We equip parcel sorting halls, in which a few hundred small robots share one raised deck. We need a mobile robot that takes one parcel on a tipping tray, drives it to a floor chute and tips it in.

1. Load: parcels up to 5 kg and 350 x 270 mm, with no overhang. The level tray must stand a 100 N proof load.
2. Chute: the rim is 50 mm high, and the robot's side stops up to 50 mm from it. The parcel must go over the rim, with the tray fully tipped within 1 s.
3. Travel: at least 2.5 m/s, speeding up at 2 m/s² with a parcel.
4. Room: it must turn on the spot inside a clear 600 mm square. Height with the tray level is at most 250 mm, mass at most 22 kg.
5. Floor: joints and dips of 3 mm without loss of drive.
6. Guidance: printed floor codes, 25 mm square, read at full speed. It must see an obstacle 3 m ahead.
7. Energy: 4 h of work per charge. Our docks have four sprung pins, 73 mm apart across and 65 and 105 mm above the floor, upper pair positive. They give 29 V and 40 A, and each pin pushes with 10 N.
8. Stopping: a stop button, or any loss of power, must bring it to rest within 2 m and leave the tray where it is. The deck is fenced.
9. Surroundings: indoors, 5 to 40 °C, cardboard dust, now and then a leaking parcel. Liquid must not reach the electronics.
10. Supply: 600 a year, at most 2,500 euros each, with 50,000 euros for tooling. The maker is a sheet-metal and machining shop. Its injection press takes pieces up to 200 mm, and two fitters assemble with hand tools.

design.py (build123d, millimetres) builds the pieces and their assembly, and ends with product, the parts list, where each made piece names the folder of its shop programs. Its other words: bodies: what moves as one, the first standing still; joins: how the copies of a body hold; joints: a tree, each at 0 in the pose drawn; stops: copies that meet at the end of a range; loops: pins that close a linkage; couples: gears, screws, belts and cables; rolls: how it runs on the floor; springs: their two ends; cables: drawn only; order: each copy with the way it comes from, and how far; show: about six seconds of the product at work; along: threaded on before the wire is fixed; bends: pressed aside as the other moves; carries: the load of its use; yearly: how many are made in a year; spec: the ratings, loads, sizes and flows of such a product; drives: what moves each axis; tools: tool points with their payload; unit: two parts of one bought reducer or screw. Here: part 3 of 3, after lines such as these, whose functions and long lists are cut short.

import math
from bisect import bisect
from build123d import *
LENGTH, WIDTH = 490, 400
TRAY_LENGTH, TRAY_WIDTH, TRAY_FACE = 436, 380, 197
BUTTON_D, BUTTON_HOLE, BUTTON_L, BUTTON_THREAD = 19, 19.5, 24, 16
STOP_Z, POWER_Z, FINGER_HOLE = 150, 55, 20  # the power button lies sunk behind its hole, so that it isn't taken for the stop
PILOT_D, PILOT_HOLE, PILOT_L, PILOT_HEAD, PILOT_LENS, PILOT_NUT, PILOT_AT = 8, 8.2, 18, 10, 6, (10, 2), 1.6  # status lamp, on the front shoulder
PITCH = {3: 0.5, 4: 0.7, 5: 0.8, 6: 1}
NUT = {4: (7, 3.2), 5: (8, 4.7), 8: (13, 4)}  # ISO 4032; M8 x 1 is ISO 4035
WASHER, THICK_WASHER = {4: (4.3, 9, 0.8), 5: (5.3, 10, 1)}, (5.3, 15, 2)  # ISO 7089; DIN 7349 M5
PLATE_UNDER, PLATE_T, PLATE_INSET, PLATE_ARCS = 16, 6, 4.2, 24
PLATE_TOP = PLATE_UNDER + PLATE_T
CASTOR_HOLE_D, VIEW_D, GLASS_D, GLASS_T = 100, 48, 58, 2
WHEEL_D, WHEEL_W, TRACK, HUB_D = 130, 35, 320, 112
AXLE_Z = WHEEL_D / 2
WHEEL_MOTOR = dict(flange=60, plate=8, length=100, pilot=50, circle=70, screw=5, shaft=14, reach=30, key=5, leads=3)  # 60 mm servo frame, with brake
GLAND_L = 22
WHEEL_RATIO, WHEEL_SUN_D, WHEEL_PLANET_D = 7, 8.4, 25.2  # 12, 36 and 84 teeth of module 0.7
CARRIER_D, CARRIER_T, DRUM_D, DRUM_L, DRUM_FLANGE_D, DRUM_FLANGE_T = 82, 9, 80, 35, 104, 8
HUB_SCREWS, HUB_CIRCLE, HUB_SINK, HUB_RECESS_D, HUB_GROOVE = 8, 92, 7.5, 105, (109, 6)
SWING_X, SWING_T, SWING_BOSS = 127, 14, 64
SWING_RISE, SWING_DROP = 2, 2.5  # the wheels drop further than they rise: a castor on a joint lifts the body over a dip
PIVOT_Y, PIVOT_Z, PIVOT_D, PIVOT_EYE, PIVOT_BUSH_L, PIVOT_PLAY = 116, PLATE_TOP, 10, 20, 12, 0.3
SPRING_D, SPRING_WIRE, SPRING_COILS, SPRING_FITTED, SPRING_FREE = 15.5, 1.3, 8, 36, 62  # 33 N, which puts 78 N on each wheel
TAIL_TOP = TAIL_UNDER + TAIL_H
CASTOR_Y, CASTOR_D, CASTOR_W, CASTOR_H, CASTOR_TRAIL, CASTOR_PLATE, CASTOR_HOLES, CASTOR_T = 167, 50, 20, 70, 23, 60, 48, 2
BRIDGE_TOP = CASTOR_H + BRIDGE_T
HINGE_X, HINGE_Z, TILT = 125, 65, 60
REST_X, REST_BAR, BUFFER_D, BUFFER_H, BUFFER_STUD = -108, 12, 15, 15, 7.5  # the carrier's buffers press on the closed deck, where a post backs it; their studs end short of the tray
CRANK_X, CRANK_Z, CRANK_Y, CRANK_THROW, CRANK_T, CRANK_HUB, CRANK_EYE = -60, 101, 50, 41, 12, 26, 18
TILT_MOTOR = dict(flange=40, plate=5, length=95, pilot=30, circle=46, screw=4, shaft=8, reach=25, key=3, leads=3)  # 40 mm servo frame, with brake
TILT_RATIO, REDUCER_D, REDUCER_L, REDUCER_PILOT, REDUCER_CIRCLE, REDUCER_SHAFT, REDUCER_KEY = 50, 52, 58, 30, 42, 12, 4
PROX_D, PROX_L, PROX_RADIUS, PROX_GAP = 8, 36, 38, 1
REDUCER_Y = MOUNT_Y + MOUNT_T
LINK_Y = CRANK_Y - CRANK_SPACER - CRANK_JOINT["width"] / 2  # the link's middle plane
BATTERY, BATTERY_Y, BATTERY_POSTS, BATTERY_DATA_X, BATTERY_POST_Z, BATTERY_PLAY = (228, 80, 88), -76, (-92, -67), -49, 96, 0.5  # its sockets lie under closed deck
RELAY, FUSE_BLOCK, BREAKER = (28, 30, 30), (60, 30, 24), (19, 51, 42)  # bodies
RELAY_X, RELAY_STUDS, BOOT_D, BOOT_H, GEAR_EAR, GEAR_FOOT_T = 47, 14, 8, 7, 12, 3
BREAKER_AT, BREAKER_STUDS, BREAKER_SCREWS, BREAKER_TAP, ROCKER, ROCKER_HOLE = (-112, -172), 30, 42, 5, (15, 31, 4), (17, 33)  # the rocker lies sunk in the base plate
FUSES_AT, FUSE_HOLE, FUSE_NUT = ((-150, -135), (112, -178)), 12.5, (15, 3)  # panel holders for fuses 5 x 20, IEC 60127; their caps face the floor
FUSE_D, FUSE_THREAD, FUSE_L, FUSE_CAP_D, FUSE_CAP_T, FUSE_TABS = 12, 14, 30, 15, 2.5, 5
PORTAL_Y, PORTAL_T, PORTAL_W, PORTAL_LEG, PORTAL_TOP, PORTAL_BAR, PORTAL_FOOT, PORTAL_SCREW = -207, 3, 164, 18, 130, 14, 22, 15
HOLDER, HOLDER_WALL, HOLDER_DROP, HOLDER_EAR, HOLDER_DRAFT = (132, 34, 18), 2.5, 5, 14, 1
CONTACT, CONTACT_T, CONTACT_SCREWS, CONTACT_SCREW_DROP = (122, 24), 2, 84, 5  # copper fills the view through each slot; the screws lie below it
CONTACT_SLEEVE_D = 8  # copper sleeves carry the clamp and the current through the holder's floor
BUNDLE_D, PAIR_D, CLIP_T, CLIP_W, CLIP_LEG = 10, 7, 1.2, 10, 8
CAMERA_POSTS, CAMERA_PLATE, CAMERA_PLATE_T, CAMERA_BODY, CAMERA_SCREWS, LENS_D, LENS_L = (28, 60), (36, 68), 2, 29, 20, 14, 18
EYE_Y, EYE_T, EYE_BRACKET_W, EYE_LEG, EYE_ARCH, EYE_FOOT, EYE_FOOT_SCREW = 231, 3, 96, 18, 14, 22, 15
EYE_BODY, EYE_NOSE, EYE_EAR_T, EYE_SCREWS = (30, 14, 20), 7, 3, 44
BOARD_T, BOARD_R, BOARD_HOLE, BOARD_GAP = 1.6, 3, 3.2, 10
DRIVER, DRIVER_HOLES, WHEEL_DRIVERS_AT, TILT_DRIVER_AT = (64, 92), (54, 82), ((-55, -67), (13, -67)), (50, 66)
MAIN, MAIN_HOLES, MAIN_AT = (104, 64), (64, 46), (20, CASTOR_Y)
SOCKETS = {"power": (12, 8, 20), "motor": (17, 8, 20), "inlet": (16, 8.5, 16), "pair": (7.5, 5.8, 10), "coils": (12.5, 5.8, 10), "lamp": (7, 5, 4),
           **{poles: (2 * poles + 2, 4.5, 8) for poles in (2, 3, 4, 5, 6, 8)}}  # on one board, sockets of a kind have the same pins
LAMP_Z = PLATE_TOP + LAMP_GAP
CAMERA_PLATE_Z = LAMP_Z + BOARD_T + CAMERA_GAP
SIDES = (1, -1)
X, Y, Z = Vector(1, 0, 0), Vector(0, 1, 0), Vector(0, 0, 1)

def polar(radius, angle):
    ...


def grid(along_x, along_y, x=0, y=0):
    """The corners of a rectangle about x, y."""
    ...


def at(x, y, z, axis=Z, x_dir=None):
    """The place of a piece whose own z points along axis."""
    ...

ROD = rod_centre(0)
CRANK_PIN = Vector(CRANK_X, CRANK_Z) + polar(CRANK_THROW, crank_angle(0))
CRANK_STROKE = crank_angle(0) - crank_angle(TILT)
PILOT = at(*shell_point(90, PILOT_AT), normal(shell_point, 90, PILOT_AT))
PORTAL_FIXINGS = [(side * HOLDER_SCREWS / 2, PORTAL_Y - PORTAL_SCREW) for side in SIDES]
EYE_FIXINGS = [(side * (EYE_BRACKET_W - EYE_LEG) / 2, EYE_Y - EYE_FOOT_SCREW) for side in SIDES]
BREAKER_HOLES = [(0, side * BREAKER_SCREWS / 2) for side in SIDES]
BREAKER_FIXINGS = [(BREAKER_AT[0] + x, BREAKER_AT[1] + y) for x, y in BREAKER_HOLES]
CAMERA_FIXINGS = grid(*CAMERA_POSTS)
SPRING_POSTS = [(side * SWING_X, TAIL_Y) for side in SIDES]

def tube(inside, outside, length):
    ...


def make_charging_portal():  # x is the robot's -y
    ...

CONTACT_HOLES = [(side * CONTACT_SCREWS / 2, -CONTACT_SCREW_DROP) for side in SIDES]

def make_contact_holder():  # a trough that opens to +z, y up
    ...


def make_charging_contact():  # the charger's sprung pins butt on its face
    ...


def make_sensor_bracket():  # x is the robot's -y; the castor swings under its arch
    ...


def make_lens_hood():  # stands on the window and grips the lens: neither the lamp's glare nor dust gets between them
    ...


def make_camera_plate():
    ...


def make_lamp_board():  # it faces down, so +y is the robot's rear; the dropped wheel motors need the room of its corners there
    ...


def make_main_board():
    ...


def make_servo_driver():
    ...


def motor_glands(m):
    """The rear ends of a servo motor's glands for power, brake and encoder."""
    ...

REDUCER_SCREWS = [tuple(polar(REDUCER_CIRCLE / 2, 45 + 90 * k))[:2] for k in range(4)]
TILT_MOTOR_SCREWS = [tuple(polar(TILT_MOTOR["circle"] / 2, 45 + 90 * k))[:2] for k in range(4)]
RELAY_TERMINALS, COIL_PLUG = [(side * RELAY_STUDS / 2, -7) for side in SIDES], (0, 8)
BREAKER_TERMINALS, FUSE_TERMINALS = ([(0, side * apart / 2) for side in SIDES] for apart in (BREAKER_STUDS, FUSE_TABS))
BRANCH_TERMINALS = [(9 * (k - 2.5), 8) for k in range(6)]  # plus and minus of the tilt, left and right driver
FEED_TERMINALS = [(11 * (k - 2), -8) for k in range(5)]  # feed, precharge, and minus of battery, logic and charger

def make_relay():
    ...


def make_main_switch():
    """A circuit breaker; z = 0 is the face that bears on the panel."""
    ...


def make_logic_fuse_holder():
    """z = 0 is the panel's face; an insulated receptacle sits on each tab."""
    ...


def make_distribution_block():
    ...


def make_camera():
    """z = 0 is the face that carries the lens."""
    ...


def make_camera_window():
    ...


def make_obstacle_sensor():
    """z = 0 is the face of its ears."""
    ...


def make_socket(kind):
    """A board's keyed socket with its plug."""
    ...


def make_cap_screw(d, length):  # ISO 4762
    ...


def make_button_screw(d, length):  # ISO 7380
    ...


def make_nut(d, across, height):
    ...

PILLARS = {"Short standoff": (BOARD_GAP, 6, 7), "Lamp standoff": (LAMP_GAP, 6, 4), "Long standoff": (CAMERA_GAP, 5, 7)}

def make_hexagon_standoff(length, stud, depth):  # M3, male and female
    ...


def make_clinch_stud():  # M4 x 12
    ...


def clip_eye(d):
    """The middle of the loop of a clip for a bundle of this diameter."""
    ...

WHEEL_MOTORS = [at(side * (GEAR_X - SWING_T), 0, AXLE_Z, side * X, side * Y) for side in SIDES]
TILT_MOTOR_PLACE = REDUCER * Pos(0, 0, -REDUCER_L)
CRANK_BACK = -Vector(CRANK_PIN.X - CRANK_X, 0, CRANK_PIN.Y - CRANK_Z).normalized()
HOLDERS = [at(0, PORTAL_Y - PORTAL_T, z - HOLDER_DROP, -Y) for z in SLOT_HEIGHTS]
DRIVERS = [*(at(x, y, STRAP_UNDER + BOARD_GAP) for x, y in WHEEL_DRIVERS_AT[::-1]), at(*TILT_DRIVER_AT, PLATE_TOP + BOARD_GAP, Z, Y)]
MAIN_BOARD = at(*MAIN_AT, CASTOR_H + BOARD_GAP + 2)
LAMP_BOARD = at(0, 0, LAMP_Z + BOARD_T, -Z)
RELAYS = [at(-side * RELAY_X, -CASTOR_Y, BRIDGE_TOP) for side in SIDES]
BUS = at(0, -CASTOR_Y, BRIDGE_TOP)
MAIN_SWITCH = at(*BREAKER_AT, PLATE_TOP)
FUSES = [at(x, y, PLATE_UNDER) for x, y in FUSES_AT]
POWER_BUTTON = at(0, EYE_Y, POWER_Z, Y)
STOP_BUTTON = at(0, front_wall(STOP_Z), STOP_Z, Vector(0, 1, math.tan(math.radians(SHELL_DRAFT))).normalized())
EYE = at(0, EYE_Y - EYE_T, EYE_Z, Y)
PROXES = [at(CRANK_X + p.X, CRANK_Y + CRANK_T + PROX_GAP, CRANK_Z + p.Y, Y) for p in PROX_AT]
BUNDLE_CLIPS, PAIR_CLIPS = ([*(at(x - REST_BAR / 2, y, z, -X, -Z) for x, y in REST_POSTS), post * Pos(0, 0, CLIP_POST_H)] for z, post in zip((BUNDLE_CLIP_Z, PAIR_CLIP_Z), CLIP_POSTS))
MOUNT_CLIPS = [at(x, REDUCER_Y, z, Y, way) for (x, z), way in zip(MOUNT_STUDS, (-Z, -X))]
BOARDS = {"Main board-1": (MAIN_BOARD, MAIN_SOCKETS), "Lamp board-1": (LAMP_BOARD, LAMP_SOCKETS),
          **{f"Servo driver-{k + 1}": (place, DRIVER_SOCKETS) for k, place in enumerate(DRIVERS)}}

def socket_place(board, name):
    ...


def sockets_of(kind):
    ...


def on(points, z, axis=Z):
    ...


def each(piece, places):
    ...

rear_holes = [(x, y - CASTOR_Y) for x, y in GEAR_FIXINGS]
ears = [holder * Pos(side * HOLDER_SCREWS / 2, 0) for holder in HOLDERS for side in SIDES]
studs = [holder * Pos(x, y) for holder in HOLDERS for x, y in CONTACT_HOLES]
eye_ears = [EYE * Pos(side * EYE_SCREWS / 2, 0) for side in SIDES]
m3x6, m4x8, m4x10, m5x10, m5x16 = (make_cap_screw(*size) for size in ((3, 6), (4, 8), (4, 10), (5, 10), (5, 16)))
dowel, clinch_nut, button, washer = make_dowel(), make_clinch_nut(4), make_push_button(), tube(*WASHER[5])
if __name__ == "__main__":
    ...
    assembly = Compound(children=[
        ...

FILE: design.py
        *each(make_hexagon_standoff(*PILLARS["Long standoff"]), on(CAMERA_FIXINGS, LAMP_Z + BOARD_T)),  # Long standoff
        *each(make_servo_driver(), DRIVERS),  # Servo driver
        MAIN_BOARD * make_main_board(),  # Main board-1
        LAMP_BOARD * make_lamp_board(),  # Lamp board-1
        *each(m3x6, [place * Pos(x, y, BOARD_T) for place in DRIVERS for x, y in grid(*DRIVER_HOLES)]),  # Board screw
        *each(m3x6, [MAIN_BOARD * Pos(x, y, BOARD_T) for x, y in grid(*MAIN_HOLES)]),  # Board screw
        *each(make_socket("power"), [socket_place(*socket) for socket in sockets_of("power")]),  # Supply socket
        *each(make_socket("motor"), [socket_place(*socket) for socket in sockets_of("motor")]),  # Motor socket
        *each(make_socket("inlet"), [socket_place(*socket) for socket in sockets_of("inlet")]),  # Inlet socket
        *each(make_socket("pair"), [socket_place(*socket) for socket in sockets_of("pair")]),  # Two-pole socket
        *each(make_socket("coils"), [socket_place(*socket) for socket in sockets_of("coils")]),  # Coil socket
        *each(make_socket(2), [socket_place(*socket) for socket in sockets_of(2)]),  # Light socket
        *each(make_socket(3), [socket_place(*socket) for socket in sockets_of(3)]),  # Signal socket
        *each(make_socket(4), [socket_place(*socket) for socket in sockets_of(4)]),  # Data socket
        *each(make_socket(5), [socket_place(*socket) for socket in sockets_of(5)]),  # Bus socket
        *each(make_socket(6), [socket_place(*socket) for socket in sockets_of(6)]),  # Shell socket
        *each(make_socket(8), [socket_place(*socket) for socket in sockets_of(8)]),  # Encoder socket
        *each(make_socket("lamp"), [socket_place(*socket) for socket in sockets_of("lamp")]),  # Lamp socket
        at(0, 0, PLATE_TOP - GLASS_T) * make_camera_window(),  # Camera window-1
        at(0, 0, PLATE_TOP) * make_lens_hood(),  # Lens hood-1
        at(0, 0, CAMERA_PLATE_Z) * make_camera_plate(),  # Camera plate-1
        at(0, 0, CAMERA_PLATE_Z + CAMERA_PLATE_T) * make_camera(),  # Camera-1
        *each(m3x6, on(grid(CAMERA_SCREWS, CAMERA_SCREWS), CAMERA_PLATE_Z, -Z) + on(CAMERA_FIXINGS, CAMERA_PLATE_Z + CAMERA_PLATE_T)),  # Camera screw
        at(0, EYE_Y, PLATE_TOP, Z, -Y) * make_sensor_bracket(),  # Sensor bracket-1
        EYE * make_obstacle_sensor(),  # Obstacle sensor-1
        *each(clinch_nut, [place * Pos(0, 0, EYE_T) for place in eye_ears]),  # Sensor clinch nut
        *each(m4x8, [place * at(0, 0, -EYE_EAR_T, -Z) for place in eye_ears]),  # Sensor screw
        at(0, PORTAL_Y, PLATE_TOP, Z, -Y) * make_charging_portal(),  # Charging portal-1
        *each(m4x8, on(EYE_FIXINGS + PORTAL_FIXINGS, PLATE_TOP + PORTAL_T)),  # Foot screw
        *each(make_contact_holder(), HOLDERS),  # Contact holder
        *each(clinch_nut, [place * at(0, 0, -PORTAL_T, -Z) for place in ears]),  # Portal nut
        *each(tube(*WASHER[4]), [place * Pos(0, 0, HOLDER_WALL) for place in ears]),  # Holder washer
        *each(m4x10, [place * Pos(0, 0, HOLDER_WALL + WASHER[4][2]) for place in ears]),  # Holder screw
        *each(make_charging_contact(), [place * Pos(0, 0, HOLDER_WALL) for place in HOLDERS]),  # Charging contact
        *each(make_button_screw(5, 12), [place * Pos(0, 0, HOLDER_WALL + CONTACT_T) for place in studs]),  # Contact screw
        *each(tube(WASHER[5][0], CONTACT_SLEEVE_D, HOLDER_WALL), studs),  # Contact sleeve
        *each(washer, [place * at(0, 0, 0, -Z) for place in studs]),  # Contact washer
        *each(make_nut(5, *NUT[5]), [place * at(0, 0, -WASHER[5][2], -Z) for place in studs]),  # Contact nut
        *each(make_clinch_stud(), on(rear_holes, CASTOR_H)),  # Bridge stud
        *each(make_relay(), RELAYS),  # Relay
        BUS * make_distribution_block(),  # Distribution block-1
        *each(make_nut(4, *NUT[4]), on(rear_holes, BRIDGE_TOP + GEAR_FOOT_T)),  # Switchgear nut
        MAIN_SWITCH * make_main_switch(),  # Main switch-1
        *each(make_cap_screw(3, 10), on(BREAKER_FIXINGS, PLATE_UNDER, -Z)),  # Main switch screw
        *each(make_logic_fuse_holder(), FUSES),  # Logic fuse holder
        *each(make_nut(FUSE_D, *FUSE_NUT), on(FUSES_AT, PLATE_TOP)),  # Fuse holder nut
    ])


def copies(name, count, first=1):
    return [f"{name}-{k}" for k in range(first, first + count)]


def half(name, count, k):
    """The right (k = 0) or the left (k = 1) module's share of these copies."""
    return copies(name, count, k * count + 1)


def made(folder, material, finish, **more):
    return {"folder": folder, "material": material, "finish": finish, **more}


def bought(name, material, finish, grams, **more):
    return {"bought": name, "material": material, "finish": finish, "grams": grams, **more}


def threads(d, z0, z1, places=((0, 0),), male=False, pitch=None):
    return [{"male": male, "d": d, "pitch": pitch or PITCH[d], "from": [x, y, z0], "to": [x, y, z1]} for x, y in places]


def put(names, way, travel):
    return {"put": [names] if isinstance(names, str) else names, "from": list(way), "travel": travel}


def hinge(name, on_body, moves, point, axis, **more):
    return {"name": name, "type": "hinge", "on": on_body, "moves": moves, "at": list(point), "axis": list(axis), **more}


def end(place, point=(0, 0, 0), way=Z, body="chassis"):
    """A terminal: its body, its point, and the way in which a cable leaves it."""
    spot = (place * Pos(*point)).position
    return body, spot, (place * Pos(Vector(*point) + way)).position - spot


def plug(board, name):
    return end(socket_place(board, name), (0, 0, SOCKETS[BOARDS[board][1][name][0]][2]))


def boots(place, body, terminals):
    return [end(place, (x, y, body[2] + BOOT_H)) for x, y in terminals]


def cable(d, colour, start, way, finish):
    """From one terminal through the points of its way to another; an axis among them gives the heading too."""
    points = [start[1], *(spot.position if isinstance(spot, Axis) else Vector(spot) for spot in way), finish[1]]
    between = [["chassis", list(q), list(spot.direction if isinstance(spot, Axis) else ((q - p).normalized() + (r - q).normalized()).normalized())]
               for spot, p, q, r in zip(way, points, points[1:], points[2:])]
    return {"d": d, "finish": f"{colour} rubber", "through": [[start[0], list(start[1]), list(start[2])], *between, [finish[0], list(finish[1]), list(-finish[2])]]}


def clipped(place, d, aside, way):
    """Straight through the clip for a bundle of diameter d, so far aside from its middle."""
    middle = (place * Pos(clip_eye(d))).position + aside
    return [Axis(middle - way * side * CLIP_W / 2, way) for side in SIDES]


def signal_lane(k, clips=2):
    """From the main board over the tilt motor, and back along the left side, as the k-th of a bundle of seven."""
    dx, dz, _ = polar(3.1 * (k > 0), 60 * k)
    held = [spot for place in BUNDLE_CLIPS[:clips] for spot in clipped(place, BUNDLE_D, Vector(dx, 0, dz), -Y)]
    return [(-52, 162 - dx, 142 + dz), (-100 + dx / 2, 157 - dx, 136 + dz), *held]


def bridge_lane(k):
    """Back past the front arm's heel, as the k-th of a bundle of six."""
    dx, dz, _ = polar(3 * (k > 0), 72 * k)
    return clipped(BUNDLE_CLIPS[2], BUNDLE_D, Vector(dx, 0, dz), -Y)


def strap_lane(side):
    """Forward past the rear arm's neck, as one of a pair."""
    return clipped(PAIR_CLIPS[2], PAIR_D, X * side * PAIR_D / 4, Y)


def tilt_lane(side):
    """Forward outside both rest posts, where no arm swings, then along and down the front of the tilt mount, as one of a pair."""
    off = side * PAIR_D / 4
    (front, rear, _), (upper, lower) = PAIR_CLIPS, MOUNT_CLIPS
    return [Axis((-100, -150, 154 + off), -X), *clipped(rear, PAIR_D, Z * off, Y), *clipped(front, PAIR_D, Z * off, Y), Axis((-102, 147, 154 + off), X), Axis((-85, 130, 153 + off), -Y),
            Axis((-83, 100, 151 + off), -Y), *clipped(upper, PAIR_D, Z * off, X), Axis((-26, 77, 148 + off), X), Axis((-6 + off, 77, 128), -Z), *clipped(lower, PAIR_D, X * off, -Z),
            Axis((14, 76, 63 + off), X), Axis((73, 76, 71 + off), X)]


def coiled(x, y, top, radius, start, stop, pitch=6):
    """The turns of a retractile lead, from angle start to stop: it stretches while the shell is lifted clear, and draws itself in as the shell is lowered."""
    return [Axis(Vector(x, y, top - pitch * (angle - start) / 360) + polar(radius, angle), polar(2 * math.pi * radius, angle + 90) - Z * pitch) for angle in range(start, stop + 1, 60)]


NAMES = ("right", "left")
MAIN_PCB, RIGHT_DRIVER, LEFT_DRIVER, TILT_DRIVER = "Main board-1", *copies("Servo driver", 3)

BATTERY_PLUS, BATTERY_MINUS, BATTERY_DATA = (end(at(x, BATTERY_Y - BATTERY[1] / 2 - 5, BATTERY_POST_Z, -Y)) for x in (*BATTERY_POSTS, BATTERY_DATA_X))
SWITCH_IN, SWITCH_OUT = boots(MAIN_SWITCH, BREAKER, BREAKER_TERMINALS)
(LOGIC_OUT, LOGIC_IN), (DOCK_OUT, DOCK_IN) = ([end(holder, (x, y, FUSE_L + BOOT_H)) for x, y in FUSE_TERMINALS] for holder in FUSES)
(CONTACTOR_OUT, CONTACTOR_IN, CONTACTOR_COIL), (CHARGE_IN, CHARGE_OUT, CHARGE_COIL) = (boots(relay, RELAY, [*RELAY_TERMINALS, COIL_PLUG]) for relay in RELAYS)
TILT_PLUS, TILT_MINUS, LEFT_PLUS, LEFT_MINUS, RIGHT_PLUS, RIGHT_MINUS = boots(BUS, FUSE_BLOCK, BRANCH_TERMINALS)
BUS_FEED, PRECHARGE, BUS_MINUS, LOGIC_MINUS, CHARGE_MINUS = boots(BUS, FUSE_BLOCK, FEED_TERMINALS)
RIGHT_GLANDS, LEFT_GLANDS = ([end(place, p, -Z, "axle") for p in motor_glands(WHEEL_MOTOR)] for place in WHEEL_MOTORS)
TILT_GLANDS = [end(TILT_MOTOR_PLACE, (x, y, z + GLAND_L)) for x, y, z in motor_glands(TILT_MOTOR)]
CAMERA_PLUG = end(at(0, 0, CAMERA_PLATE_Z + CAMERA_PLATE_T), (0, CAMERA_BODY / 2 + 5, 10), Y)
LAMP_PLUG = end(socket_place("Lamp board-1", "supply"), (0, -SOCKETS["lamp"][1] / 2, 2), -Y)


def wheel_module(k):
    side, name = SIDES[k], NAMES[k]
    out, one = side * X, lambda piece: f"{piece}-{k + 1}"
    gearbox = [one("Gearbox carrier"), one("Gearbox sun"), one("Gearbox ring"), *half("Wheel bearing inner", 2, k), *half("Wheel bearing outer", 2, k)]
    return [{"group": f"{name} tyre", "steps": [{"put": [one("Wheel hub")]}, {"put": [one("Tyre")], "in_place": "poured"}]},
            {"group": f"{name} module", "steps": [
                {"put": [one("Swing arm")]}, put(one("Swing bush"), out, 15), put(gearbox, out, 20),
                put([one("Wheel motor"), one("Wheel motor rotor")], -out, 40), put(half("Motor screw", 4, k), -out, 130), put(f"@{name} tyre", out, 50),
                put(half("Hub screw", HUB_SCREWS, k), out, 40)]},
            {"group": f"{name} pivot", "steps": [{"put": [one("Swing bracket")]}, put(one("Swing pin"), out, 30)]}]


def axle_end(k):
    out = SIDES[k] * X
    return [put(half("Beam dowel", 2, k), out, 12), put(f"@{NAMES[k]} module", out, 15), put(f"Beam screw-{k + 1}", out, 30), put(f"@{NAMES[k]} pivot", out, 20)]


def castor_module(k, top, fittings):
    name = ("front", "rear")[k]
    return [{"group": f"{name} castor", "steps": [{"put": [top]}, put(half("Castor nut", 4, k), Z, 10), put(fittings, -Z, 60),
                                                  put([f"Castor {part}-{k + 1}" for part in ("plate", "fork", "wheel")], -Z, 80), put(half("Castor screw", 4, k), -Z, 70)]},
            put(f"@{name} castor", Z, 90)]


SOCKET_PIECES = {"power": "Supply socket", "motor": "Motor socket", "inlet": "Inlet socket", "pair": "Two-pole socket", "coils": "Coil socket", "lamp": "Lamp socket",
                 2: "Light socket", 3: "Signal socket", 4: "Data socket", 5: "Bus socket", 6: "Shell socket", 8: "Encoder socket"}
SOCKET_JOINS = [[f"{piece}-{k + 1}", board, "solder"] for kind, piece in SOCKET_PIECES.items() for k, (board, _) in enumerate(sockets_of(kind))]


def fitted_board(board, up=Z):
    return [{"group": board[:-2] + board[-1], "steps": [{"put": [board]}, put([socket for socket, owner, _ in SOCKET_JOINS if owner == board], up, 25)]},
            put("@" + board[:-2] + board[-1], Z, 120)]


WHEEL_SERVO = "brushless servo motor, 60 mm frame, 24 V 200 W, 3000 rpm, 0.64 N m, 2500-line encoder and Hall sensors, spring-applied brake 0.32 N m, 24 V 6 W"
TILT_SERVO = "brushless servo motor, 40 mm frame, 24 V 100 W, 3000 rpm, 0.32 N m, 2500-line encoder and Hall sensors, spring-applied brake 0.32 N m, 24 V 6 W, plugs that lead toward the shaft"
WHEEL_GEARBOX = "in-wheel planetary gearbox 7:1, 15 N m, on two sealed bearings 6810"
TILT_GEARBOX = "planetary gearbox 52 mm, 50:1, 25 N m, keyed 12 mm shaft"
CASTOR = "light swivel castor for guided vehicles, wheel 50 x 20 on two sealed ball bearings 626, 70 high, holes 48 x 48, 40 kg"
BUTTON = "short power push button for a 19 mm hole, latching, flush, 30 V 5 A"
CRANK_BEARING, ROD_BEARING = "spherical plain bearing GE8C, 8 x 16 x 8, PTFE lined", "spherical plain bearing GE12C, 12 x 22 x 10, PTFE lined"
ALUMINIUM, SHEET, STEEL, TOUGH_STEEL = "aluminium 6061-T6", "aluminium 5052-H32", "steel C45", "alloy steel 42CrMo4"
SCREWS = {"ISO4762 M3x6": ("Board screw", "Camera screw"), "ISO4762 M3x10": ("Main switch screw",), "ISO4762 M4x8": ("Strap screw", "Battery stop screw", "Sensor screw", "Foot screw", "Clip screw"),
          "ISO4762 M4x10": ("Gearbox screw", "Holder screw"), "ISO4762 M4x12": ("Tilt motor screw",), "ISO4762 M4x25": ("Hub screw",),
          "ISO4762 M4x40": ("Cap screw",), "ISO4762 M5x10": ("Bridge screw", "Mount screw"), "ISO4762 M5x12": ("Rod screw",), "ISO4762 M6x25": ("Beam screw",),
          "ISO4762 M5x16": ("Bracket screw", "Upright screw"), "ISO4762 M5x30": ("Motor screw",), "ISO7380 M4x8": ("Skirt screw",), "ISO7380 M4x14": ("Shell screw",),
          "ISO7380 M4x16": ("Post screw",), "ISO7380 M5x12": ("Contact screw",), "ISO7380 M6x10": ("Castor screw",), "ISO4026 M4x5": ("Crank set screw",),
          "ISO10642 M4x8": ("Tray screw",), "ISO10642 M4x12": ("Carrier screw",), "ISO2338 4x12": ("Dowel", "Tray dowel", "Beam dowel"),
          "ISO4032 M5": ("Contact nut",), "ISO4035 M8x1": ("Sensor nut",), "ISO7089 M4": ("Holder washer",), "ISO7089 M5": ("Contact washer", "Bridge washer"),
          "CLINCH M4": ("Sensor clinch nut", "Portal nut"), "STUD M4x12": ("Bridge stud", "Mount stud"), "ISO4032 M4": ("Switchgear nut", "Clip nut", "Buffer nut"), "CLINCH M6": ("Castor nut",), "INSERT M4x8": ("Insert",),
          "STANDOFF M3x10": ("Strap standoff",), "STANDOFF M3x12": ("Bridge standoff",), "STANDOFF M4x25": ("Clip post",), "BEARING 6001": ("Hinge bearing inner", "Hinge bearing outer")}

product = {
    "name": "Tilt-tray parcel sorting robot",
    "yearly": 600,
    "pieces": {
        "Shell": made("shell", "ABS", "#e63c1e paint"),
        "Tray": made("tray", "ABS", "#101012 plastic"),
        "Tray collar": made("tray_collar", ALUMINIUM, "black anodised aluminium"),
        "Skirt": made("skirt", "rubber EPDM", "black rubber"),
        "Shell block": made("shell_block", "ABS", "black plastic"),
        "Base plate": made("base_plate", SHEET, "black anodised aluminium"),
        "Front bridge": made("front_bridge", SHEET, "aluminium"),
        "Rear bridge": made("rear_bridge", SHEET, "aluminium"),
        "Swing bracket": made("swing_bracket", ALUMINIUM, "aluminium"),
        "Axle beam": made("axle_beam", ALUMINIUM, "aluminium"),
        "Swing pin": made("swing_pin", STEEL, "blackened steel"),
        "Swing arm": made("swing_arm", ALUMINIUM, "aluminium"),
        "Spring post": made("spring_post", "free-cutting steel 11SMnPb30", "zinc steel"),
        "Stop washer": made("stop_washer", "rubber NBR", "black rubber"),
        "Wheel spring": made("wheel_spring", "spring steel", "steel"),
        "Spring cap": made("spring_cap", ALUMINIUM, "aluminium"),
        "Wheel hub": made("wheel_hub", ALUMINIUM, "black anodised aluminium"),
        "Tyre": made("tyre", "TPU", "#d2a01e rubber"),
        "Upright": made("upright", ALUMINIUM, "aluminium"),
        "Hinge pin": made("hinge_pin", STEEL, "blackened steel"),
        "Tray arm": made("tray_arm", ALUMINIUM, "black anodised aluminium"),
        "Cross rod": made("cross_rod", TOUGH_STEEL, "blackened steel"),
        "Link": made("link", ALUMINIUM, "aluminium", set=True),
        "Crank": made("crank", TOUGH_STEEL, "blackened steel"),
        "Tilt mount": made("tilt_mount", "mild steel S235", "zinc steel"),
        "Rest post": made("rest_post", ALUMINIUM, "aluminium"),
        "Tray carrier": made("tray_carrier", SHEET, "black anodised aluminium"),
        "Battery stop": made("battery_stop", "mild steel S235", "zinc steel"),
        "Battery pad": made("battery_pad", "foam", "dark grey foam"),
        "Battery strap": made("battery_strap", SHEET, "aluminium"),
        "Camera plate": made("camera_plate", SHEET, "aluminium"),
        "Lens hood": made("lens_hood", "rubber EPDM", "black rubber"),
        "Sensor bracket": made("sensor_bracket", SHEET, "aluminium"),
        "Charging portal": made("charging_portal", SHEET, "aluminium"),
        "Contact holder": made("contact_holder", "PA6-GF30 V0", "black plastic"),
        "Charging contact": made("charging_contact", "copper", "silver"),
        "Servo driver": made("servo_driver", "FR4", "green"),
        "Main board": made("main_board", "FR4", "green"),
        "Lamp board": made("lamp_board", "FR4", "white"),
        "Wheel motor": bought(WHEEL_SERVO, "aluminium", "black paint", 990),
        "Wheel motor rotor": bought(WHEEL_SERVO, "steel", "steel", 310),
        "Gearbox carrier": bought(WHEEL_GEARBOX, "steel", "dark grey paint", 430, threads=threads(5, 0, CARRIER_T, [tuple(polar(WHEEL_MOTOR["circle"] / 2, 45 + 90 * k))[:2] for k in range(4)])),
        "Gearbox sun": bought(WHEEL_GEARBOX, "steel", "steel", 65),
        "Gearbox ring": bought(WHEEL_GEARBOX, "steel", "dark grey paint", 520, threads=threads(4, CARRIER_T + 1 + DRUM_FLANGE_T, CARRIER_T + 1, [tuple(polar(HUB_CIRCLE / 2, 360 * k / HUB_SCREWS))[:2] for k in range(HUB_SCREWS)])),
        "Wheel bearing inner": bought(WHEEL_GEARBOX, "steel", "steel", 22),
        "Wheel bearing outer": bought(WHEEL_GEARBOX, "steel", "steel", 30),
        "Tilt motor": bought(TILT_SERVO, "aluminium", "black paint", 510),
        "Tilt motor rotor": bought(TILT_SERVO, "steel", "steel", 140),
        "Tilt gearbox": bought(TILT_GEARBOX, "steel", "steel", 515, threads=threads(4, 0, -10, REDUCER_SCREWS) + threads(4, -REDUCER_L, 10 - REDUCER_L, TILT_MOTOR_SCREWS)),
        "Tilt gearbox input": bought(TILT_GEARBOX, "steel", "steel", 30),
        "Tilt gearbox output": bought(TILT_GEARBOX, "steel", "steel", 105),
        "Castor plate": bought(CASTOR, "zinc steel", "zinc steel", 86),
        "Castor fork": bought(CASTOR, "zinc steel", "zinc steel", 93),
        "Castor wheel": bought(CASTOR, "rubber", "grey", 50),
        "Battery": bought("lithium iron phosphate battery 25.6 V 10 Ah, eight high-rate pouch cells in a hard case, 60 A out, 40 A in, with protection board, thermistors, charge gauge and CAN", "ABS", "#2a5caa plastic", 2700),
        "Main switch": bought("hydraulic-magnetic circuit breaker with flat rocker, 1 pole, 50 A, 80 V DC, studs M5 with boots", "PA6", "black plastic", 65, threads=threads(3, 0, BREAKER_TAP, BREAKER_HOLES)),
        "Logic fuse holder": bought("panel fuse holder M12 x 1 with slotted cap and ceramic fuse 5 x 20, 3.15 A", "PA6", "black plastic", 7, threads=threads(FUSE_D, 0, FUSE_THREAD, male=True, pitch=1)),
        "Fuse holder nut": bought("panel nut M12 x 1", "brass", "nickel", 2, threads=threads(FUSE_D, 0, FUSE_NUT[1], pitch=1)),
        "Relay": bought("power relay 24 V coil 2 W, 80 A, stud terminals with boots", "PA6", "black plastic", 70),
        "Distribution block": bought("four-way fuse block 80 A with negative bar and cover, mini blade fuses 32 V: 20 A, 20 A, 10 A and 3 A", "PA6", "dark grey plastic", 80),
        "Power button": bought(BUTTON, "stainless steel", "black paint", 20, threads=threads(BUTTON_D, 0, -BUTTON_THREAD, male=True, pitch=1)),
        "Stop button": bought("stop push button 19 mm, latching, flush, red, 2 NC 5 A with positive opening", "aluminium", "#50100c paint", 20, threads=threads(BUTTON_D, 0, -BUTTON_THREAD, male=True, pitch=1)),
        "Button nut": bought("panel nut M19 x 1", "brass", "nickel", 3, threads=threads(BUTTON_D, 0, 3, pitch=1)),
        "Status lamp": bought("panel indicator lamp 8 mm, LED, 5 V DC, blue", "PC", "#2a6cff plastic", 1.5, threads=threads(PILOT_D, 0, -PILOT_L, male=True, pitch=0.75)),
        "Lamp nut": bought("panel nut M8 x 0.75", "brass", "nickel", 0.6, threads=threads(PILOT_D, 0, PILOT_NUT[1], pitch=0.75)),
        "Camera": bought("global-shutter code-reading camera 29 x 29, 120 frames a second, 5 V 1.5 W, serial output, M12 lens", "aluminium", "black paint", 55, threads=threads(3, 0, 6, grid(CAMERA_SCREWS, CAMERA_SCREWS))),
        "Camera window": bought("glass disc 58 x 2", "glass", "clear", 13),
        "Obstacle sensor": bought("time-of-flight sensor, 8 x 8 zones over 45 x 45 degrees, 4 m, 5 V 0.7 W, serial output", "ABS", "black plastic", 10),
        "Tilt sensor": bought("inductive proximity sensor M8 x 1, 2 mm, NPN, 10 to 30 V", "brass", "nickel", 12, threads=threads(PROX_D, 0, PROX_L - 4, male=True, pitch=1)),
        "Supply socket": bought("board connector XT30 with plug, 2 poles, 30 A", "PA6", "yellow plastic", 3),
        "Motor socket": bought("board connector MR30 with plug, 3 poles, 30 A", "PA6", "yellow plastic", 4),
        "Inlet socket": bought("board connector JST VH with plug, 4 poles, 10 A", "PA6", "white plastic", 2),
        "Two-pole socket": bought("board connector JST XH with plug, 2 poles, 3 A", "PA6", "white plastic", 0.5),
        "Coil socket": bought("board connector JST XH with plug, 4 poles, 3 A", "PA6", "white plastic", 0.8),
        **{SOCKET_PIECES[poles]: bought(f"board connector JST PH with plug, {poles} poles, 2 A", "PA6", "white plastic", (poles + 1) / 10) for poles in (2, 3, 4, 5, 6, 8)},
        "Lamp socket": bought("board connector JST GH with plug, 2 poles, side entry, 1 A", "PA6", "white plastic", 0.2),
        "Swing bush": bought("flanged composite bush 10 x 12 x 12, flange 18", "mild steel strip with sintered bronze and PTFE lining", "tin-plated steel", 4),
        "Rod joint race": bought(ROD_BEARING, "steel", "steel", 9),
        "Rod joint ball": bought(ROD_BEARING, "steel", "chrome", 8),
        "Crank joint race": bought(CRANK_BEARING, "steel", "steel", 3),
        "Crank joint ball": bought(CRANK_BEARING, "steel", "chrome", 4),
        "Crank spacer": bought("shim ring DIN 988 8 x 14 x 2", "steel", "steel", 1.6),
        "Wave washer": bought("wave spring washer for bearing 6001, 27.6 x 23 x 0.3, 40 N", "spring steel", "bright steel", 0.4, flexible=True),
        "Crank pin": bought("shoulder screw 8 x 10, M6, ISO 7379, 12.9", "alloy steel 12.9", "blackened steel", 11, threads=threads(6, -2.6, -11, male=True)),
        "Rod circlip": bought("shaft circlip DIN 471 12 x 1, groove 11.5 x 1.1", "spring steel", "blackened spring steel", 0.5, flexible=True),
        "Rod washer": bought("thick washer DIN 7349 M5, 15 x 2", "steel", "zinc steel", 2.4),
        "Skirt collar": bought("flanged spacer for M4, sleeve 6 x 2.5, flange 10 x 0.8", "steel", "blackened steel", 0.6),
        "Contact sleeve": bought("tinned copper spacer for M5, 5.3 x 8 x 2.5", "copper", "tin", 0.6),
        "Rest buffer": bought(f"rubber buffer 15 x 15, one stud M4 x 10, cut to {BUFFER_STUD}", "rubber", "black rubber", 6, threads=threads(4, 0, -BUFFER_STUD, male=True)),
        "Cable clip": bought("nylon cable clamp for a 10 mm bundle, M4", "pa6", "black plastic", 0.85),
        "Supply clip": bought("nylon cable clamp for a 7 mm bundle, M4", "pa6", "black plastic", 0.7),
        "Slot brush": bought("self-adhesive strip brush, flat back 5 x 1.5, soft nylon bristles 0.1 x 12.5, cut to 200", "nylon bristles", "black plastic", 3, flexible=True),
        **{name: bought(f"brass board pillar M3 x {length}, stud {stud}, tapped {depth} deep", "brass", "brass", length / 5, threads=threads(3, 0, -stud, male=True) + threads(3, length, length - depth))
           for name, (length, stud, depth) in PILLARS.items()},
        **{name: {"bought": size} for size, names in SCREWS.items() for name in names},
    },
    "bodies": {
        "chassis": [],
        "axle": ["Axle beam-1", *copies("Beam dowel", 4), *copies("Motor screw", 8), *copies("Wheel bearing inner", 4),
                 *(copy for name in ("Swing arm", "Swing bush", "Beam screw", "Wheel motor", "Gearbox carrier") for copy in copies(name, 2))],
        **{body: members for k, name in enumerate(NAMES) for body, members in {
            f"{name} wheel": [f"Tyre-{k + 1}", f"Wheel hub-{k + 1}", f"Gearbox ring-{k + 1}", *half("Hub screw", HUB_SCREWS, k), *half("Wheel bearing outer", 2, k)],
            f"{name} rotor": [f"Wheel motor rotor-{k + 1}", f"Gearbox sun-{k + 1}"]}.items()},
        **{f"{name} castor {part}": [f"Castor {part}-{k + 1}"] for k, name in enumerate(("front", "rear")) for part in ("fork", "wheel")},
        "tray": ["Tray-1", "Tray carrier-1", "Cross rod-1", "Rod circlip-1", "Rod joint ball-1", *copies("Tray collar", 6), *copies("Tray screw", 6), *copies("Carrier screw", 4),
                 *(copy for name in ("Tray arm", "Hinge pin", "Hinge bearing inner", "Tray dowel", "Rod washer", "Rod screw", "Rest buffer", "Buffer nut") for copy in copies(name, 2))],
        "crank": ["Crank-1", "Crank pin-1", "Crank spacer-1", "Crank joint ball-1", "Crank set screw-1", "Tilt gearbox output-1"],
        "link": ["Link-1", "Rod joint race-1", "Crank joint race-1"],
        "tilt rotor": ["Tilt motor rotor-1", "Tilt gearbox input-1"],
    },
    # Screws and nuts that clamp only metal go on with medium threadlocker. It cracks ABS and PC, so none comes near a plastic: the screws of tray, carrier, shell,
    # skirt, main switch and clips have a dry nylon patch, and the nuts of buffers, buttons, lamp and fuse holders go on dry. No join names this
    "joins": [
        *([block, "Shell-1", "glue"] for block in copies("Shell block", 4)), *([brush, "Shell-1", "glue"] for brush in copies("Slot brush", 4)),
        *([*pair, "press"] for pair in zip(copies("Insert", 4), copies("Shell block", 4))),
        *([pad, "Battery strap-1", "glue"] for pad in copies("Battery pad", 2)), ["Camera window-1", "Base plate-1", "glue"], ["Lens hood-1", "Camera-1", "press"],
        *([dowel_pin, "Base plate-1", "press"] for dowel_pin in copies("Dowel", 8)), *([dowel_pin, "Axle beam-1", "press"] for dowel_pin in copies("Beam dowel", 4)),
        *([nut, owner, "press"] for nuts, owner in ((half("Castor nut", 4, 0) + copies("Bridge standoff", 4) + ["Clip post-1"], "Front bridge-1"), (half("Castor nut", 4, 1) + copies("Bridge stud", 6), "Rear bridge-1"),
                                                    (copies("Strap standoff", 8) + ["Clip post-2"], "Battery strap-1"), (copies("Mount stud", 2), "Tilt mount-1"),
                                                    (copies("Portal nut", 4), "Charging portal-1"), (copies("Sensor clinch nut", 2), "Sensor bracket-1")) for nut in nuts),
        *([f"{a}-{k}", f"{b}-{k}", "press"] for k in (1, 2)
          for a, b in (("Hinge pin", "Tray arm"), ("Tray dowel", "Tray arm"), ("Hinge bearing inner", "Hinge pin"), ("Swing bush", "Swing arm"), ("Swing pin", "Swing bracket"))),
        *([ring, post, "press"] for ring, post in zip(copies("Stop washer", 4), 2 * copies("Spring post", 2))),
        *([f"Tyre-{k}", f"Wheel hub-{k}", "overmould"] for k in (1, 2)),
        *(join for race in ("Rod joint race-1", "Crank joint race-1") for join in ([race, "Link-1", "press"], ["Link-1", race, "stake"])), *SOCKET_JOINS,
    ],
    "joints": [
        hinge("suspension", "chassis", "axle", (0, PIVOT_Y, PIVOT_Z), X, range=[-SWING_RISE, SWING_DROP], lifted=True),
        *(joint for name, side in zip(NAMES, SIDES) for joint in (
            hinge(f"{name} wheel", "axle", f"{name} wheel", (side * TRACK / 2, 0, AXLE_Z), -X),
            hinge(f"{name} rotor", "axle", f"{name} rotor", (side * SWING_X, 0, AXLE_Z), -X))),
        *(joint for name, side in zip(("front", "rear"), SIDES) for joint in (
            hinge(f"{name} castor swivel", "chassis", f"{name} castor fork", (0, side * CASTOR_Y, CASTOR_H), Z),
            hinge(f"{name} castor wheel", f"{name} castor fork", f"{name} castor wheel", (0, side * CASTOR_Y - CASTOR_TRAIL, CASTOR_D / 2), -X))),
        hinge("tray tilt", "chassis", "tray", (HINGE_X, 0, HINGE_Z), Y, range=[0, TILT]),
        hinge("tilt crank", "chassis", "crank", (CRANK_X, CRANK_Y, CRANK_Z), Y, range=[0, round(CRANK_STROKE, 1)]),
        hinge("crank pin", "crank", "link", (CRANK_PIN.X, LINK_Y, CRANK_PIN.Y), Y),
        hinge("tilt rotor", "chassis", "tilt rotor", (CRANK_X, REDUCER_Y + REDUCER_L, CRANK_Z), Y),
    ],
    "loops": [{"between": ["link", "tray"], "at": [ROD.X, LINK_Y, ROD.Y], "axis": list(Y)}],
    "stops": [*({"joint": "suspension", "at": angle, "between": [f"Swing arm-{k + 1}", f"Stop washer-{k + first}"]} for k in (0, 1) for angle, first in ((SWING_DROP, 1), (-SWING_RISE, 3))),
              {"joint": "tray tilt", "at": 0, "between": ["Rest buffer-1", "Shell-1"]}],
    "bends": [[brush, f"Tray arm-{k + 1}"] for k in (0, 1) for brush in half("Slot brush", 2, k)],
    "couples": [*({"follows": f"{name} rotor", "drive": f"{name} wheel", "ratio": -WHEEL_RATIO, "between": [f"Gearbox sun-{k + 1}", f"Gearbox ring-{k + 1}"], "unit": True} for k, name in enumerate(NAMES)),
                {"follows": "tilt rotor", "drive": "tilt crank", "ratio": TILT_RATIO, "between": ["Tilt gearbox input-1", "Tilt gearbox output-1"], "unit": True}],
    "springs": [{"copy": f"Wheel spring-{k + 1}", "from": ["axle", [*post, TAIL_TOP]], "to": ["chassis", [*post, TAIL_TOP + SPRING_FITTED]]} for k, post in enumerate(SPRING_POSTS)],
    "drives": [*({"joint": f"{name} wheel", "by": [f"Wheel motor-{k + 1}", f"Wheel motor rotor-{k + 1}"], "rated": 4.2, "peak": 8.4, "speed": 2570, "brake": True} for k, name in enumerate(NAMES)),
               {"joint": "tilt crank", "by": ["Tilt motor-1", "Tilt motor rotor-1"], "rated": 12, "peak": 24, "speed": 360, "brake": True}],
    "tools": [{"on": "Tray-1", "at": [0, 0, TRAY_FACE], "payload_kg": 5}],
    "carries": [{"on": ["Tray-1"], "newtons": 100}],
    "rolls": {"along": list(Y), "wheels": [["right wheel", "Tyre-1"], ["left wheel", "Tyre-2"], ["front castor wheel", "Castor wheel-1"], ["rear castor wheel", "Castor wheel-2"]]},
    # Rails: battery 25.6 V, 60 A peak, in 6 mm2, through the main switch, a 50 A breaker. This is the isolator for service: its rocker, like the caps of both
    # logic fuses, is reached from below with nothing taken off. The block's fuses blow only with a driver or its wires, for which the shell comes off anyway.
    # Drive rail 25.6 V, 25 A rated and 50 A peak: contactor (Relay-1), then the distribution block's fuses of 20, 20 and 10 A, and 2.5 mm2 to each driver.
    # The main board precharges this rail through 24 ohms and the block's 3 A fuse before the contactor closes, and sees on the same wire whether it has opened.
    # Until it has closed, the wake wire of the bus cable holds the drivers' own supplies off.
    # Logic rail 25.6 V, 0.6 A: from the battery (Logic fuse holder-1) or from the upper contact (Logic fuse holder-2), each through 3.15 A and a diode, so that the dock
    # wakes a flat robot; then the main board's 2 A fuse and the power button. The main board makes 5 V 1 A and 3.3 V 0.5 A from it.
    # Charge rail 29 V, 40 A, in 6 mm2: upper contact, charge relay (Relay-2), main switch, battery; the lower contact returns to the distribution block.
    # The battery reports charge, current and cell temperature over CAN; the main board measures the dock's voltage and closes the charge relay on these.
    # Right and left wheel motor (10 A, 20 A peak), their encoders and their brakes (24 V, 0.25 A): servo drivers 1 and 2. In travel these allow a wheel 2.5 N m,
    # 38 N at the tyre, and a brake gives 35 N: both stay under the tyre's grip of 42 N at a friction of 0.6, so the wheels neither spin nor lock.
    # Tilt motor (5 A, 10 A peak), its encoder and its brake (24 V, 0.25 A, 16 N m at the crank): servo driver 3. Over the whole stroke, opening and closing, it allows
    # the crank 2 N m more than weight and acceleration ask, 120 N at most on a finger, and backs off when it meets that limit. No fans.
    # The drivers take orders over CAN. One contact of the stop button feeds the contactor's coil and the run wire of the bus cable, and the other lies in the coil's
    # return, so that no single short defeats it. Pressed, it cuts the rail, shuts off all three bridges and lets the springs apply all three brakes, as any loss
    # of power does: the tray stays where it is. A driver does the same when braking lifts its rail over 31 V.
    # Camera, lamp board, obstacle sensor, both tilt sensors, power button and both relay coils: sockets on the main board. The shell's parts reach theirs by retractile
    # leads: a sheathed pair of cores for each contact of the stop button, and a twin lead for the status lamp (5 V).
    # Ring lugs under the boots, and between sleeve and washer at the contacts, the plugs at battery, coils and camera, and the ties round the bundles are left off
    "cables": [
        cable(5, "red", BATTERY_PLUS, [(-98, -141, 94), (-108, -154, 84)], SWITCH_IN),
        cable(5, "red", SWITCH_OUT, [(-108, -184, 104), (-80, -176, 134)], CONTACTOR_IN),
        cable(5, "red", CONTACTOR_OUT, [(-48, -201, 147), (-30, -208, 156), (-10, -200, 145)], BUS_FEED),
        cable(5, "black", BATTERY_MINUS, [(-63, -140, 104), (-48, -154, 120), (-16, -168, 126)], BUS_MINUS),
        cable(5, "red", end(HOLDERS[1], (*CONTACT_HOLES[0], -7), Y), [(36, -202, 125), (45, -193, 136), (54, -180, 131)], CHARGE_IN),
        cable(5, "red", CHARGE_OUT, [(15, -183, 144), (-29, -183, 145)], CONTACTOR_IN),
        cable(5, "black", end(HOLDERS[0], (*CONTACT_HOLES[0], -7), -X), [(22, -205, 64), (-2, -204, 114), (12, -196, 130), (23, -183, 125)], CHARGE_MINUS),
        cable(3.5, "red", LEFT_PLUS, [(-21, -147, 137), (-41, -119, 159)], plug(LEFT_DRIVER, "supply")),
        cable(3.5, "black", LEFT_MINUS, [(-23, -150, 140), (-42, -119, 159)], plug(LEFT_DRIVER, "supply")),
        cable(3.5, "red", RIGHT_PLUS, [(-2, -148, 126), (-23, -140, 140), *strap_lane(-1), (-17, -96, 156), (13, -97, 162)], plug(RIGHT_DRIVER, "supply")),
        cable(3.5, "black", RIGHT_MINUS, [(7, -156, 128), (-11, -148, 140), *strap_lane(1), (-5, -95, 157), (16, -100, 159)], plug(RIGHT_DRIVER, "supply")),
        cable(3.5, "red", TILT_PLUS, [(-44, -153, 133), *tilt_lane(-1)], plug(TILT_DRIVER, "supply")),
        cable(3.5, "black", TILT_MINUS, [(-41, -153, 148), *tilt_lane(1)], plug(TILT_DRIVER, "supply")),
        cable(5, "orange", RIGHT_GLANDS[0], [(7, 12, 121), (29, -13, 151), (37, -56, 161)], plug(RIGHT_DRIVER, "motor")),
        cable(5, "orange", LEFT_GLANDS[0], [(-9, -12, 116), (-24, -27, 155), (-28, -56, 161)], plug(LEFT_DRIVER, "motor")),
        cable(3, "black", RIGHT_GLANDS[1], [(11, 4, 120), (16, -11, 148)], plug(RIGHT_DRIVER, "brake")),
        cable(3, "black", LEFT_GLANDS[1], [(-17, 0, 111), (-35, -15, 148)], plug(LEFT_DRIVER, "brake")),
        cable(4, "grey", RIGHT_GLANDS[2], [(9, -1, 110), (2, 6, 140), (3, -14, 149)], plug(RIGHT_DRIVER, "encoder")),
        cable(4, "grey", LEFT_GLANDS[2], [(-14, 10, 113), (-31, 4, 143), (-53, -14, 151)], plug(LEFT_DRIVER, "encoder")),
        cable(4, "orange", TILT_GLANDS[0], [(-45, 180, 126), (-10, 171, 114), *bridge_lane(4), (11, 97, 81), (39, 92, 73)], plug(TILT_DRIVER, "motor")),
        cable(3, "black", TILT_GLANDS[1], [(-50, 178, 130), (-34, 172, 127), *bridge_lane(3), (-3, 96, 83), (8, 79, 56)], plug(TILT_DRIVER, "brake")),
        cable(4, "grey", TILT_GLANDS[2], [(-36, 166, 136), (-19, 159, 127), *bridge_lane(2), (-5, 89, 99), (9, 65, 78)], plug(TILT_DRIVER, "encoder")),
        cable(3.5, "red", SWITCH_OUT, [(-122, -177, 87), (-143, -148, 78)], LOGIC_IN),
        cable(3.5, "red", CHARGE_IN, [(68, -178, 125), (103, -182, 96)], DOCK_IN),
        cable(2, "red", plug(MAIN_PCB, "supply"), [*signal_lane(3), (-134, -143, 114), (-147, -136, 88)], LOGIC_OUT),
        cable(2, "black", plug(MAIN_PCB, "supply"), [*signal_lane(2), (-103, -156, 142), (-10, -170, 130)], LOGIC_MINUS),
        cable(2, "yellow", plug(MAIN_PCB, "supply"), [*signal_lane(1), (-101, -153, 144), (0, -160, 156), (80, -166, 119)], DOCK_OUT),
        cable(2, "blue", plug(MAIN_PCB, "supply"), [*signal_lane(0), (-104, -152, 137), (-30, -168, 127)], PRECHARGE),
        cable(3, "grey", plug(MAIN_PCB, "coils"), [*signal_lane(5), (-102, -149, 130), (-62, -157, 128)], CONTACTOR_COIL),
        cable(3, "grey", plug(MAIN_PCB, "coils"), [*signal_lane(4), (-106, -162, 134), (-30, -163, 154), (30, -160, 142)], CHARGE_COIL),
        cable(3, "purple", plug(MAIN_PCB, "wheel bus"), [*signal_lane(6, 1), Axis((-117, -50, 131), -Y), (-108, -82, 141), (-76, -104, 150)], plug(LEFT_DRIVER, "bus in")),
        cable(3, "purple", plug(LEFT_DRIVER, "bus out"), [(-71, -94, 148), (-6, -95, 150)], plug(RIGHT_DRIVER, "bus in")),
        cable(3, "purple", plug(RIGHT_DRIVER, "bus out"), [(-26, -100, 147), (-46, -116, 146), (-54, -128, 128), (-51, -133, 105)], BATTERY_DATA),
        cable(3, "purple", plug(MAIN_PCB, "tilt bus"), [(27, 155, 111), (-3, 146, 109), *bridge_lane(1), (19, 89, 93), (72, 64, 62)], plug(TILT_DRIVER, "bus in")),
        cable(3, "black", plug(MAIN_PCB, "camera"), [(22, 148, 106), (3, 151, 107), *bridge_lane(5), (0, 90, 90), (2, 50, 75)], CAMERA_PLUG),
        cable(2, "white", plug(MAIN_PCB, "lamp"), [(16, 144, 99), (-5, 161, 104), *bridge_lane(0), (-5, 95, 90), (-3, 60, 39)], LAMP_PLUG),
        cable(3, "black", end(PROXES[0], (0, 0, PROX_L)), [(-93, 118, 118), (-72, 124, 134), (-34, 134, 131), (-5, 142, 116)], plug(MAIN_PCB, "tilt home")),
        cable(3, "black", end(PROXES[1], (0, 0, PROX_L)), [(-19, 119, 111), (-5, 136, 108)], plug(MAIN_PCB, "tilt end")),
        cable(3, "black", end(EYE, (0, 0, EYE_NOSE - EYE_BODY[2]), -Z), [(0, 199, 101)], plug(MAIN_PCB, "eye")),
        cable(2.5, "black", end(POWER_BUTTON, (0, -7, 3 - BUTTON_L), -Y), [(15, 215, 90), (16, 209, 102), (13, 200, 103)], plug(MAIN_PCB, "power button")),
        *(cable(2.5, "yellow", end(STOP_BUTTON, (0, -3 * side, -BUTTON_L), -Z), [*coiled(13, 198, STOP_Z - 2 + 1.5 * side, 13, 180, 1260), (5, 186, 123 + 1.5 * side)], plug(MAIN_PCB, "shell")) for side in SIDES),
        *(cable(1.5, colour, end(PILOT, (0, -1.5 * side, -PILOT_L), -Z), [(12, 200, 163 + side), *coiled(42, 203, STOP_Z + 2 + side, 9, 270, 1590)], plug(MAIN_PCB, "shell"))
          for colour, side in zip(("red", "black"), SIDES)),
    ],
    "order": [
        {"put": ["Base plate-1"]}, put(copies("Dowel", 8), Z, 20), put("Camera window-1", Z, 10),
        *castor_module(0, "Front bridge-1", [*copies("Bridge standoff", 4), "Clip post-1"]), *castor_module(1, "Rear bridge-1", copies("Bridge stud", 6)),
        put(copies("Bridge washer", 8), Z, 70), put(copies("Bridge screw", 8), Z, 70), put(copies("Battery stop", 4), Z, 60), put(copies("Battery stop screw", 8), Z, 60),
        put(copies("Spring post", 2) + copies("Rest post", 2), Z, 20), put(copies("Post screw", 4), -Z, 25), put(copies("Stop washer", 2), Z, 40),
        put(copies("Lamp standoff", 4) + copies("Short standoff", 4), Z, 20), *fitted_board("Lamp board-1", -Z), put(copies("Long standoff", 4), Z, 80),
        {"group": "camera", "steps": [{"put": ["Camera plate-1"]}, put("Camera-1", Z, 25), put(copies("Camera screw", 4), -Z, 25), put("Lens hood-1", -Z, 15)]},
        put("@camera", Z, 60), put(copies("Camera screw", 4, 5), Z, 40),
        *wheel_module(0), *wheel_module(1), {"group": "axle", "steps": [{"put": ["Axle beam-1"]}, *axle_end(0), *axle_end(1)]}, put("@axle", Z, 180), put(copies("Bracket screw", 4), Z, 110),
        put(copies("Stop washer", 2, 3), Z, 10), put(copies("Wheel spring", 2), Z, 50), put(copies("Spring cap", 2), Z, 40), put(copies("Cap screw", 2), Z, 50),
        *fitted_board(TILT_DRIVER), put(copies("Board screw", 4, 9), Z, 30), *fitted_board(MAIN_PCB), put(copies("Board screw", 4, 13), Z, 20),
        put([*copies("Relay", 2), "Distribution block-1", "Main switch-1"], Z, 60), put(copies("Switchgear nut", 6), Z, 40), put(copies("Main switch screw", 2), -Z, 15),
        put(copies("Logic fuse holder", 2), -Z, 45), put(copies("Fuse holder nut", 2), Z, 40),
        *({"group": f"contact {k + 1}", "steps": [{"put": [f"Contact holder-{k + 1}"]}, put(f"Charging contact-{k + 1}", -Y, 20), put(half("Contact screw", 2, k), -Y, 30),
                                                  put(half("Contact sleeve", 2, k), Y, 14), put(half("Contact washer", 2, k), Y, 12), put(half("Contact nut", 2, k), Y, 12)]} for k in (0, 1)),
        {"group": "portal", "steps": [{"put": ["Charging portal-1"]}, put(copies("Portal nut", 4), Y, 10)]}, put("@portal", Z, 120),
        {"group": "eye", "steps": [{"put": ["Sensor bracket-1"]}, put(copies("Sensor clinch nut", 2), Y, 10), put("Obstacle sensor-1", -Y, 20), put(copies("Sensor screw", 2), -Y, 30),
                                   put("Power button-1", Y, 30), put("Button nut-1", -Y, 30)]}, put("@eye", Z, 100), put(copies("Foot screw", 4), Z, 110),
        put("@contact 1", -Y, 40), put("@contact 2", -Y, 40), put(copies("Holder washer", 4), -Y, 25), put(copies("Holder screw", 4), -Y, 30),
        put("Battery-1", Z, 150), {"group": "strap", "steps": [{"put": ["Battery strap-1"]}, put([*copies("Strap standoff", 8), "Clip post-2"], -Z, 100), put(copies("Battery pad", 2), -Z, 100)]},
        put("@strap", Z, 150), put(copies("Strap screw", 4), Z, 100), put(["Cable clip-3", "Supply clip-3"], Z, 100), put(["Clip screw-3", "Clip screw-6"], Z, 100),
        {"group": "link", "steps": [{"put": ["Link-1"]}, put(["Rod joint race-1", "Rod joint ball-1"], -Y, 15), put(["Crank joint race-1", "Crank joint ball-1"], -Y, 15)]},
        *({"group": f"arm {k}", "steps": [{"put": [f"Tray arm-{k}"]}, put(f"Hinge pin-{k}", side * Y, 15), put(f"Tray dowel-{k}", Z, 12),
                                          put([f"Hinge bearing inner-{k}", f"Hinge bearing outer-{k}"], side * Y, 15), *[put("Wave washer-1", -Y, 10)] * (side < 0), put(f"Upright-{k}", side * Y, 15)]}
          for k, side in zip((1, 2), SIDES)),
        {"group": "tilt frame", "steps": [{"put": ["Cross rod-1"]}, put("@link", Y, 100), put("Rod circlip-1", Y, 90),
                                          *(step for k, side in zip((1, 2), SIDES) for step in (put(f"@arm {k}", side * Y, 15), put(f"Rod washer-{k}", side * Y, 10), put(f"Rod screw-{k}", side * Y, 20)))]},
        {"group": "tilt drive", "steps": [
            {"put": ["Tilt mount-1"]}, put(copies("Mount stud", 2), -Y, 15), put(["Tilt gearbox-1", "Tilt gearbox input-1", "Tilt gearbox output-1"], Y, 40), put(copies("Gearbox screw", 4), -Y, 30),
            put(["Tilt motor-1", "Tilt motor rotor-1"], Y, 35), put(copies("Tilt motor screw", 4), Y, 110), put("Crank-1", -Y, 14), put("Crank set screw-1", CRANK_BACK, 10),
            put("Crank spacer-1", -Y, 10), put("@tilt frame", Z, 150), put("Crank pin-1", -Y, 30)]},
        put("@tilt drive", Z, 180), put(copies("Upright screw", 4), Z, 60), put(copies("Mount screw", 4), Z, 140),
        put(copies("Sensor nut", 2), Z, 70), put(copies("Tilt sensor", 2), Y, 16), put(copies("Sensor nut", 2, 3), Y, 28),
        *fitted_board(RIGHT_DRIVER), *fitted_board(LEFT_DRIVER), put(copies("Board screw", 8), Z, 30),
        put(copies("Supply clip", 2, 4), Y, 15), put(copies("Clip nut", 2), Y, 15), put(copies("Cable clip", 2) + copies("Supply clip", 2), -X, 20), put(copies("Clip screw", 2) + copies("Clip screw", 2, 4), -X, 20),
        *({"group": f"block {k}", "steps": [{"put": [f"Shell block-{k}"]}, put(f"Insert-{k}", -Z, 12)]} for k in range(1, 5)),
        {"group": "shell", "steps": [{"put": ["Shell-1"]}, *(put(f"@block {k}", -Z, 20) for k in range(1, 5)),
                                     put("Stop button-1", end(STOP_BUTTON)[2], 40), put("Button nut-2", -end(STOP_BUTTON)[2], 30),
                                     put("Status lamp-1", end(PILOT)[2], 25), put("Lamp nut-1", -end(PILOT)[2], 18), *(put(brush, Z, 30) for brush in copies("Slot brush", 4))]},
        put("@shell", Z, 180), put(copies("Shell screw", 4), -Z, 20), put("Skirt-1", -Z, 40), put(copies("Skirt collar", 8), -Z, 10), put(copies("Skirt screw", 8), -Z, 15),
        *({"group": f"buffer {k}", "steps": [{"put": [f"Rest buffer-{k}"]}, put(f"Buffer nut-{k}", Z, 12)]} for k in (1, 2)),
        {"group": "carrier", "steps": [{"put": ["Tray carrier-1"]}, *(put(f"@buffer {k}", -Z, 10) for k in (1, 2))]},
        put("@carrier", Z, 30), put(copies("Carrier screw", 4), Z, 20), put("Tray-1", Z, 50), put(copies("Tray collar", 6), Z, 20), put(copies("Tray screw", 6), Z, 20),
    ],
    "show": [{"move": {"roll": 600}, "seconds": 1.8}, {"move": {"tilt crank": round(CRANK_STROKE, 1)}, "seconds": 1.2},
             {"move": {"tilt crank": 0}, "seconds": 1.2}, {"move": {"roll": 0}, "seconds": 1.8}],
    "spec": {"size": [LENGTH, WIDTH, 215], "grams": 18000, "volts": 25.6, "watts": 60, "run_hours": 4},
}
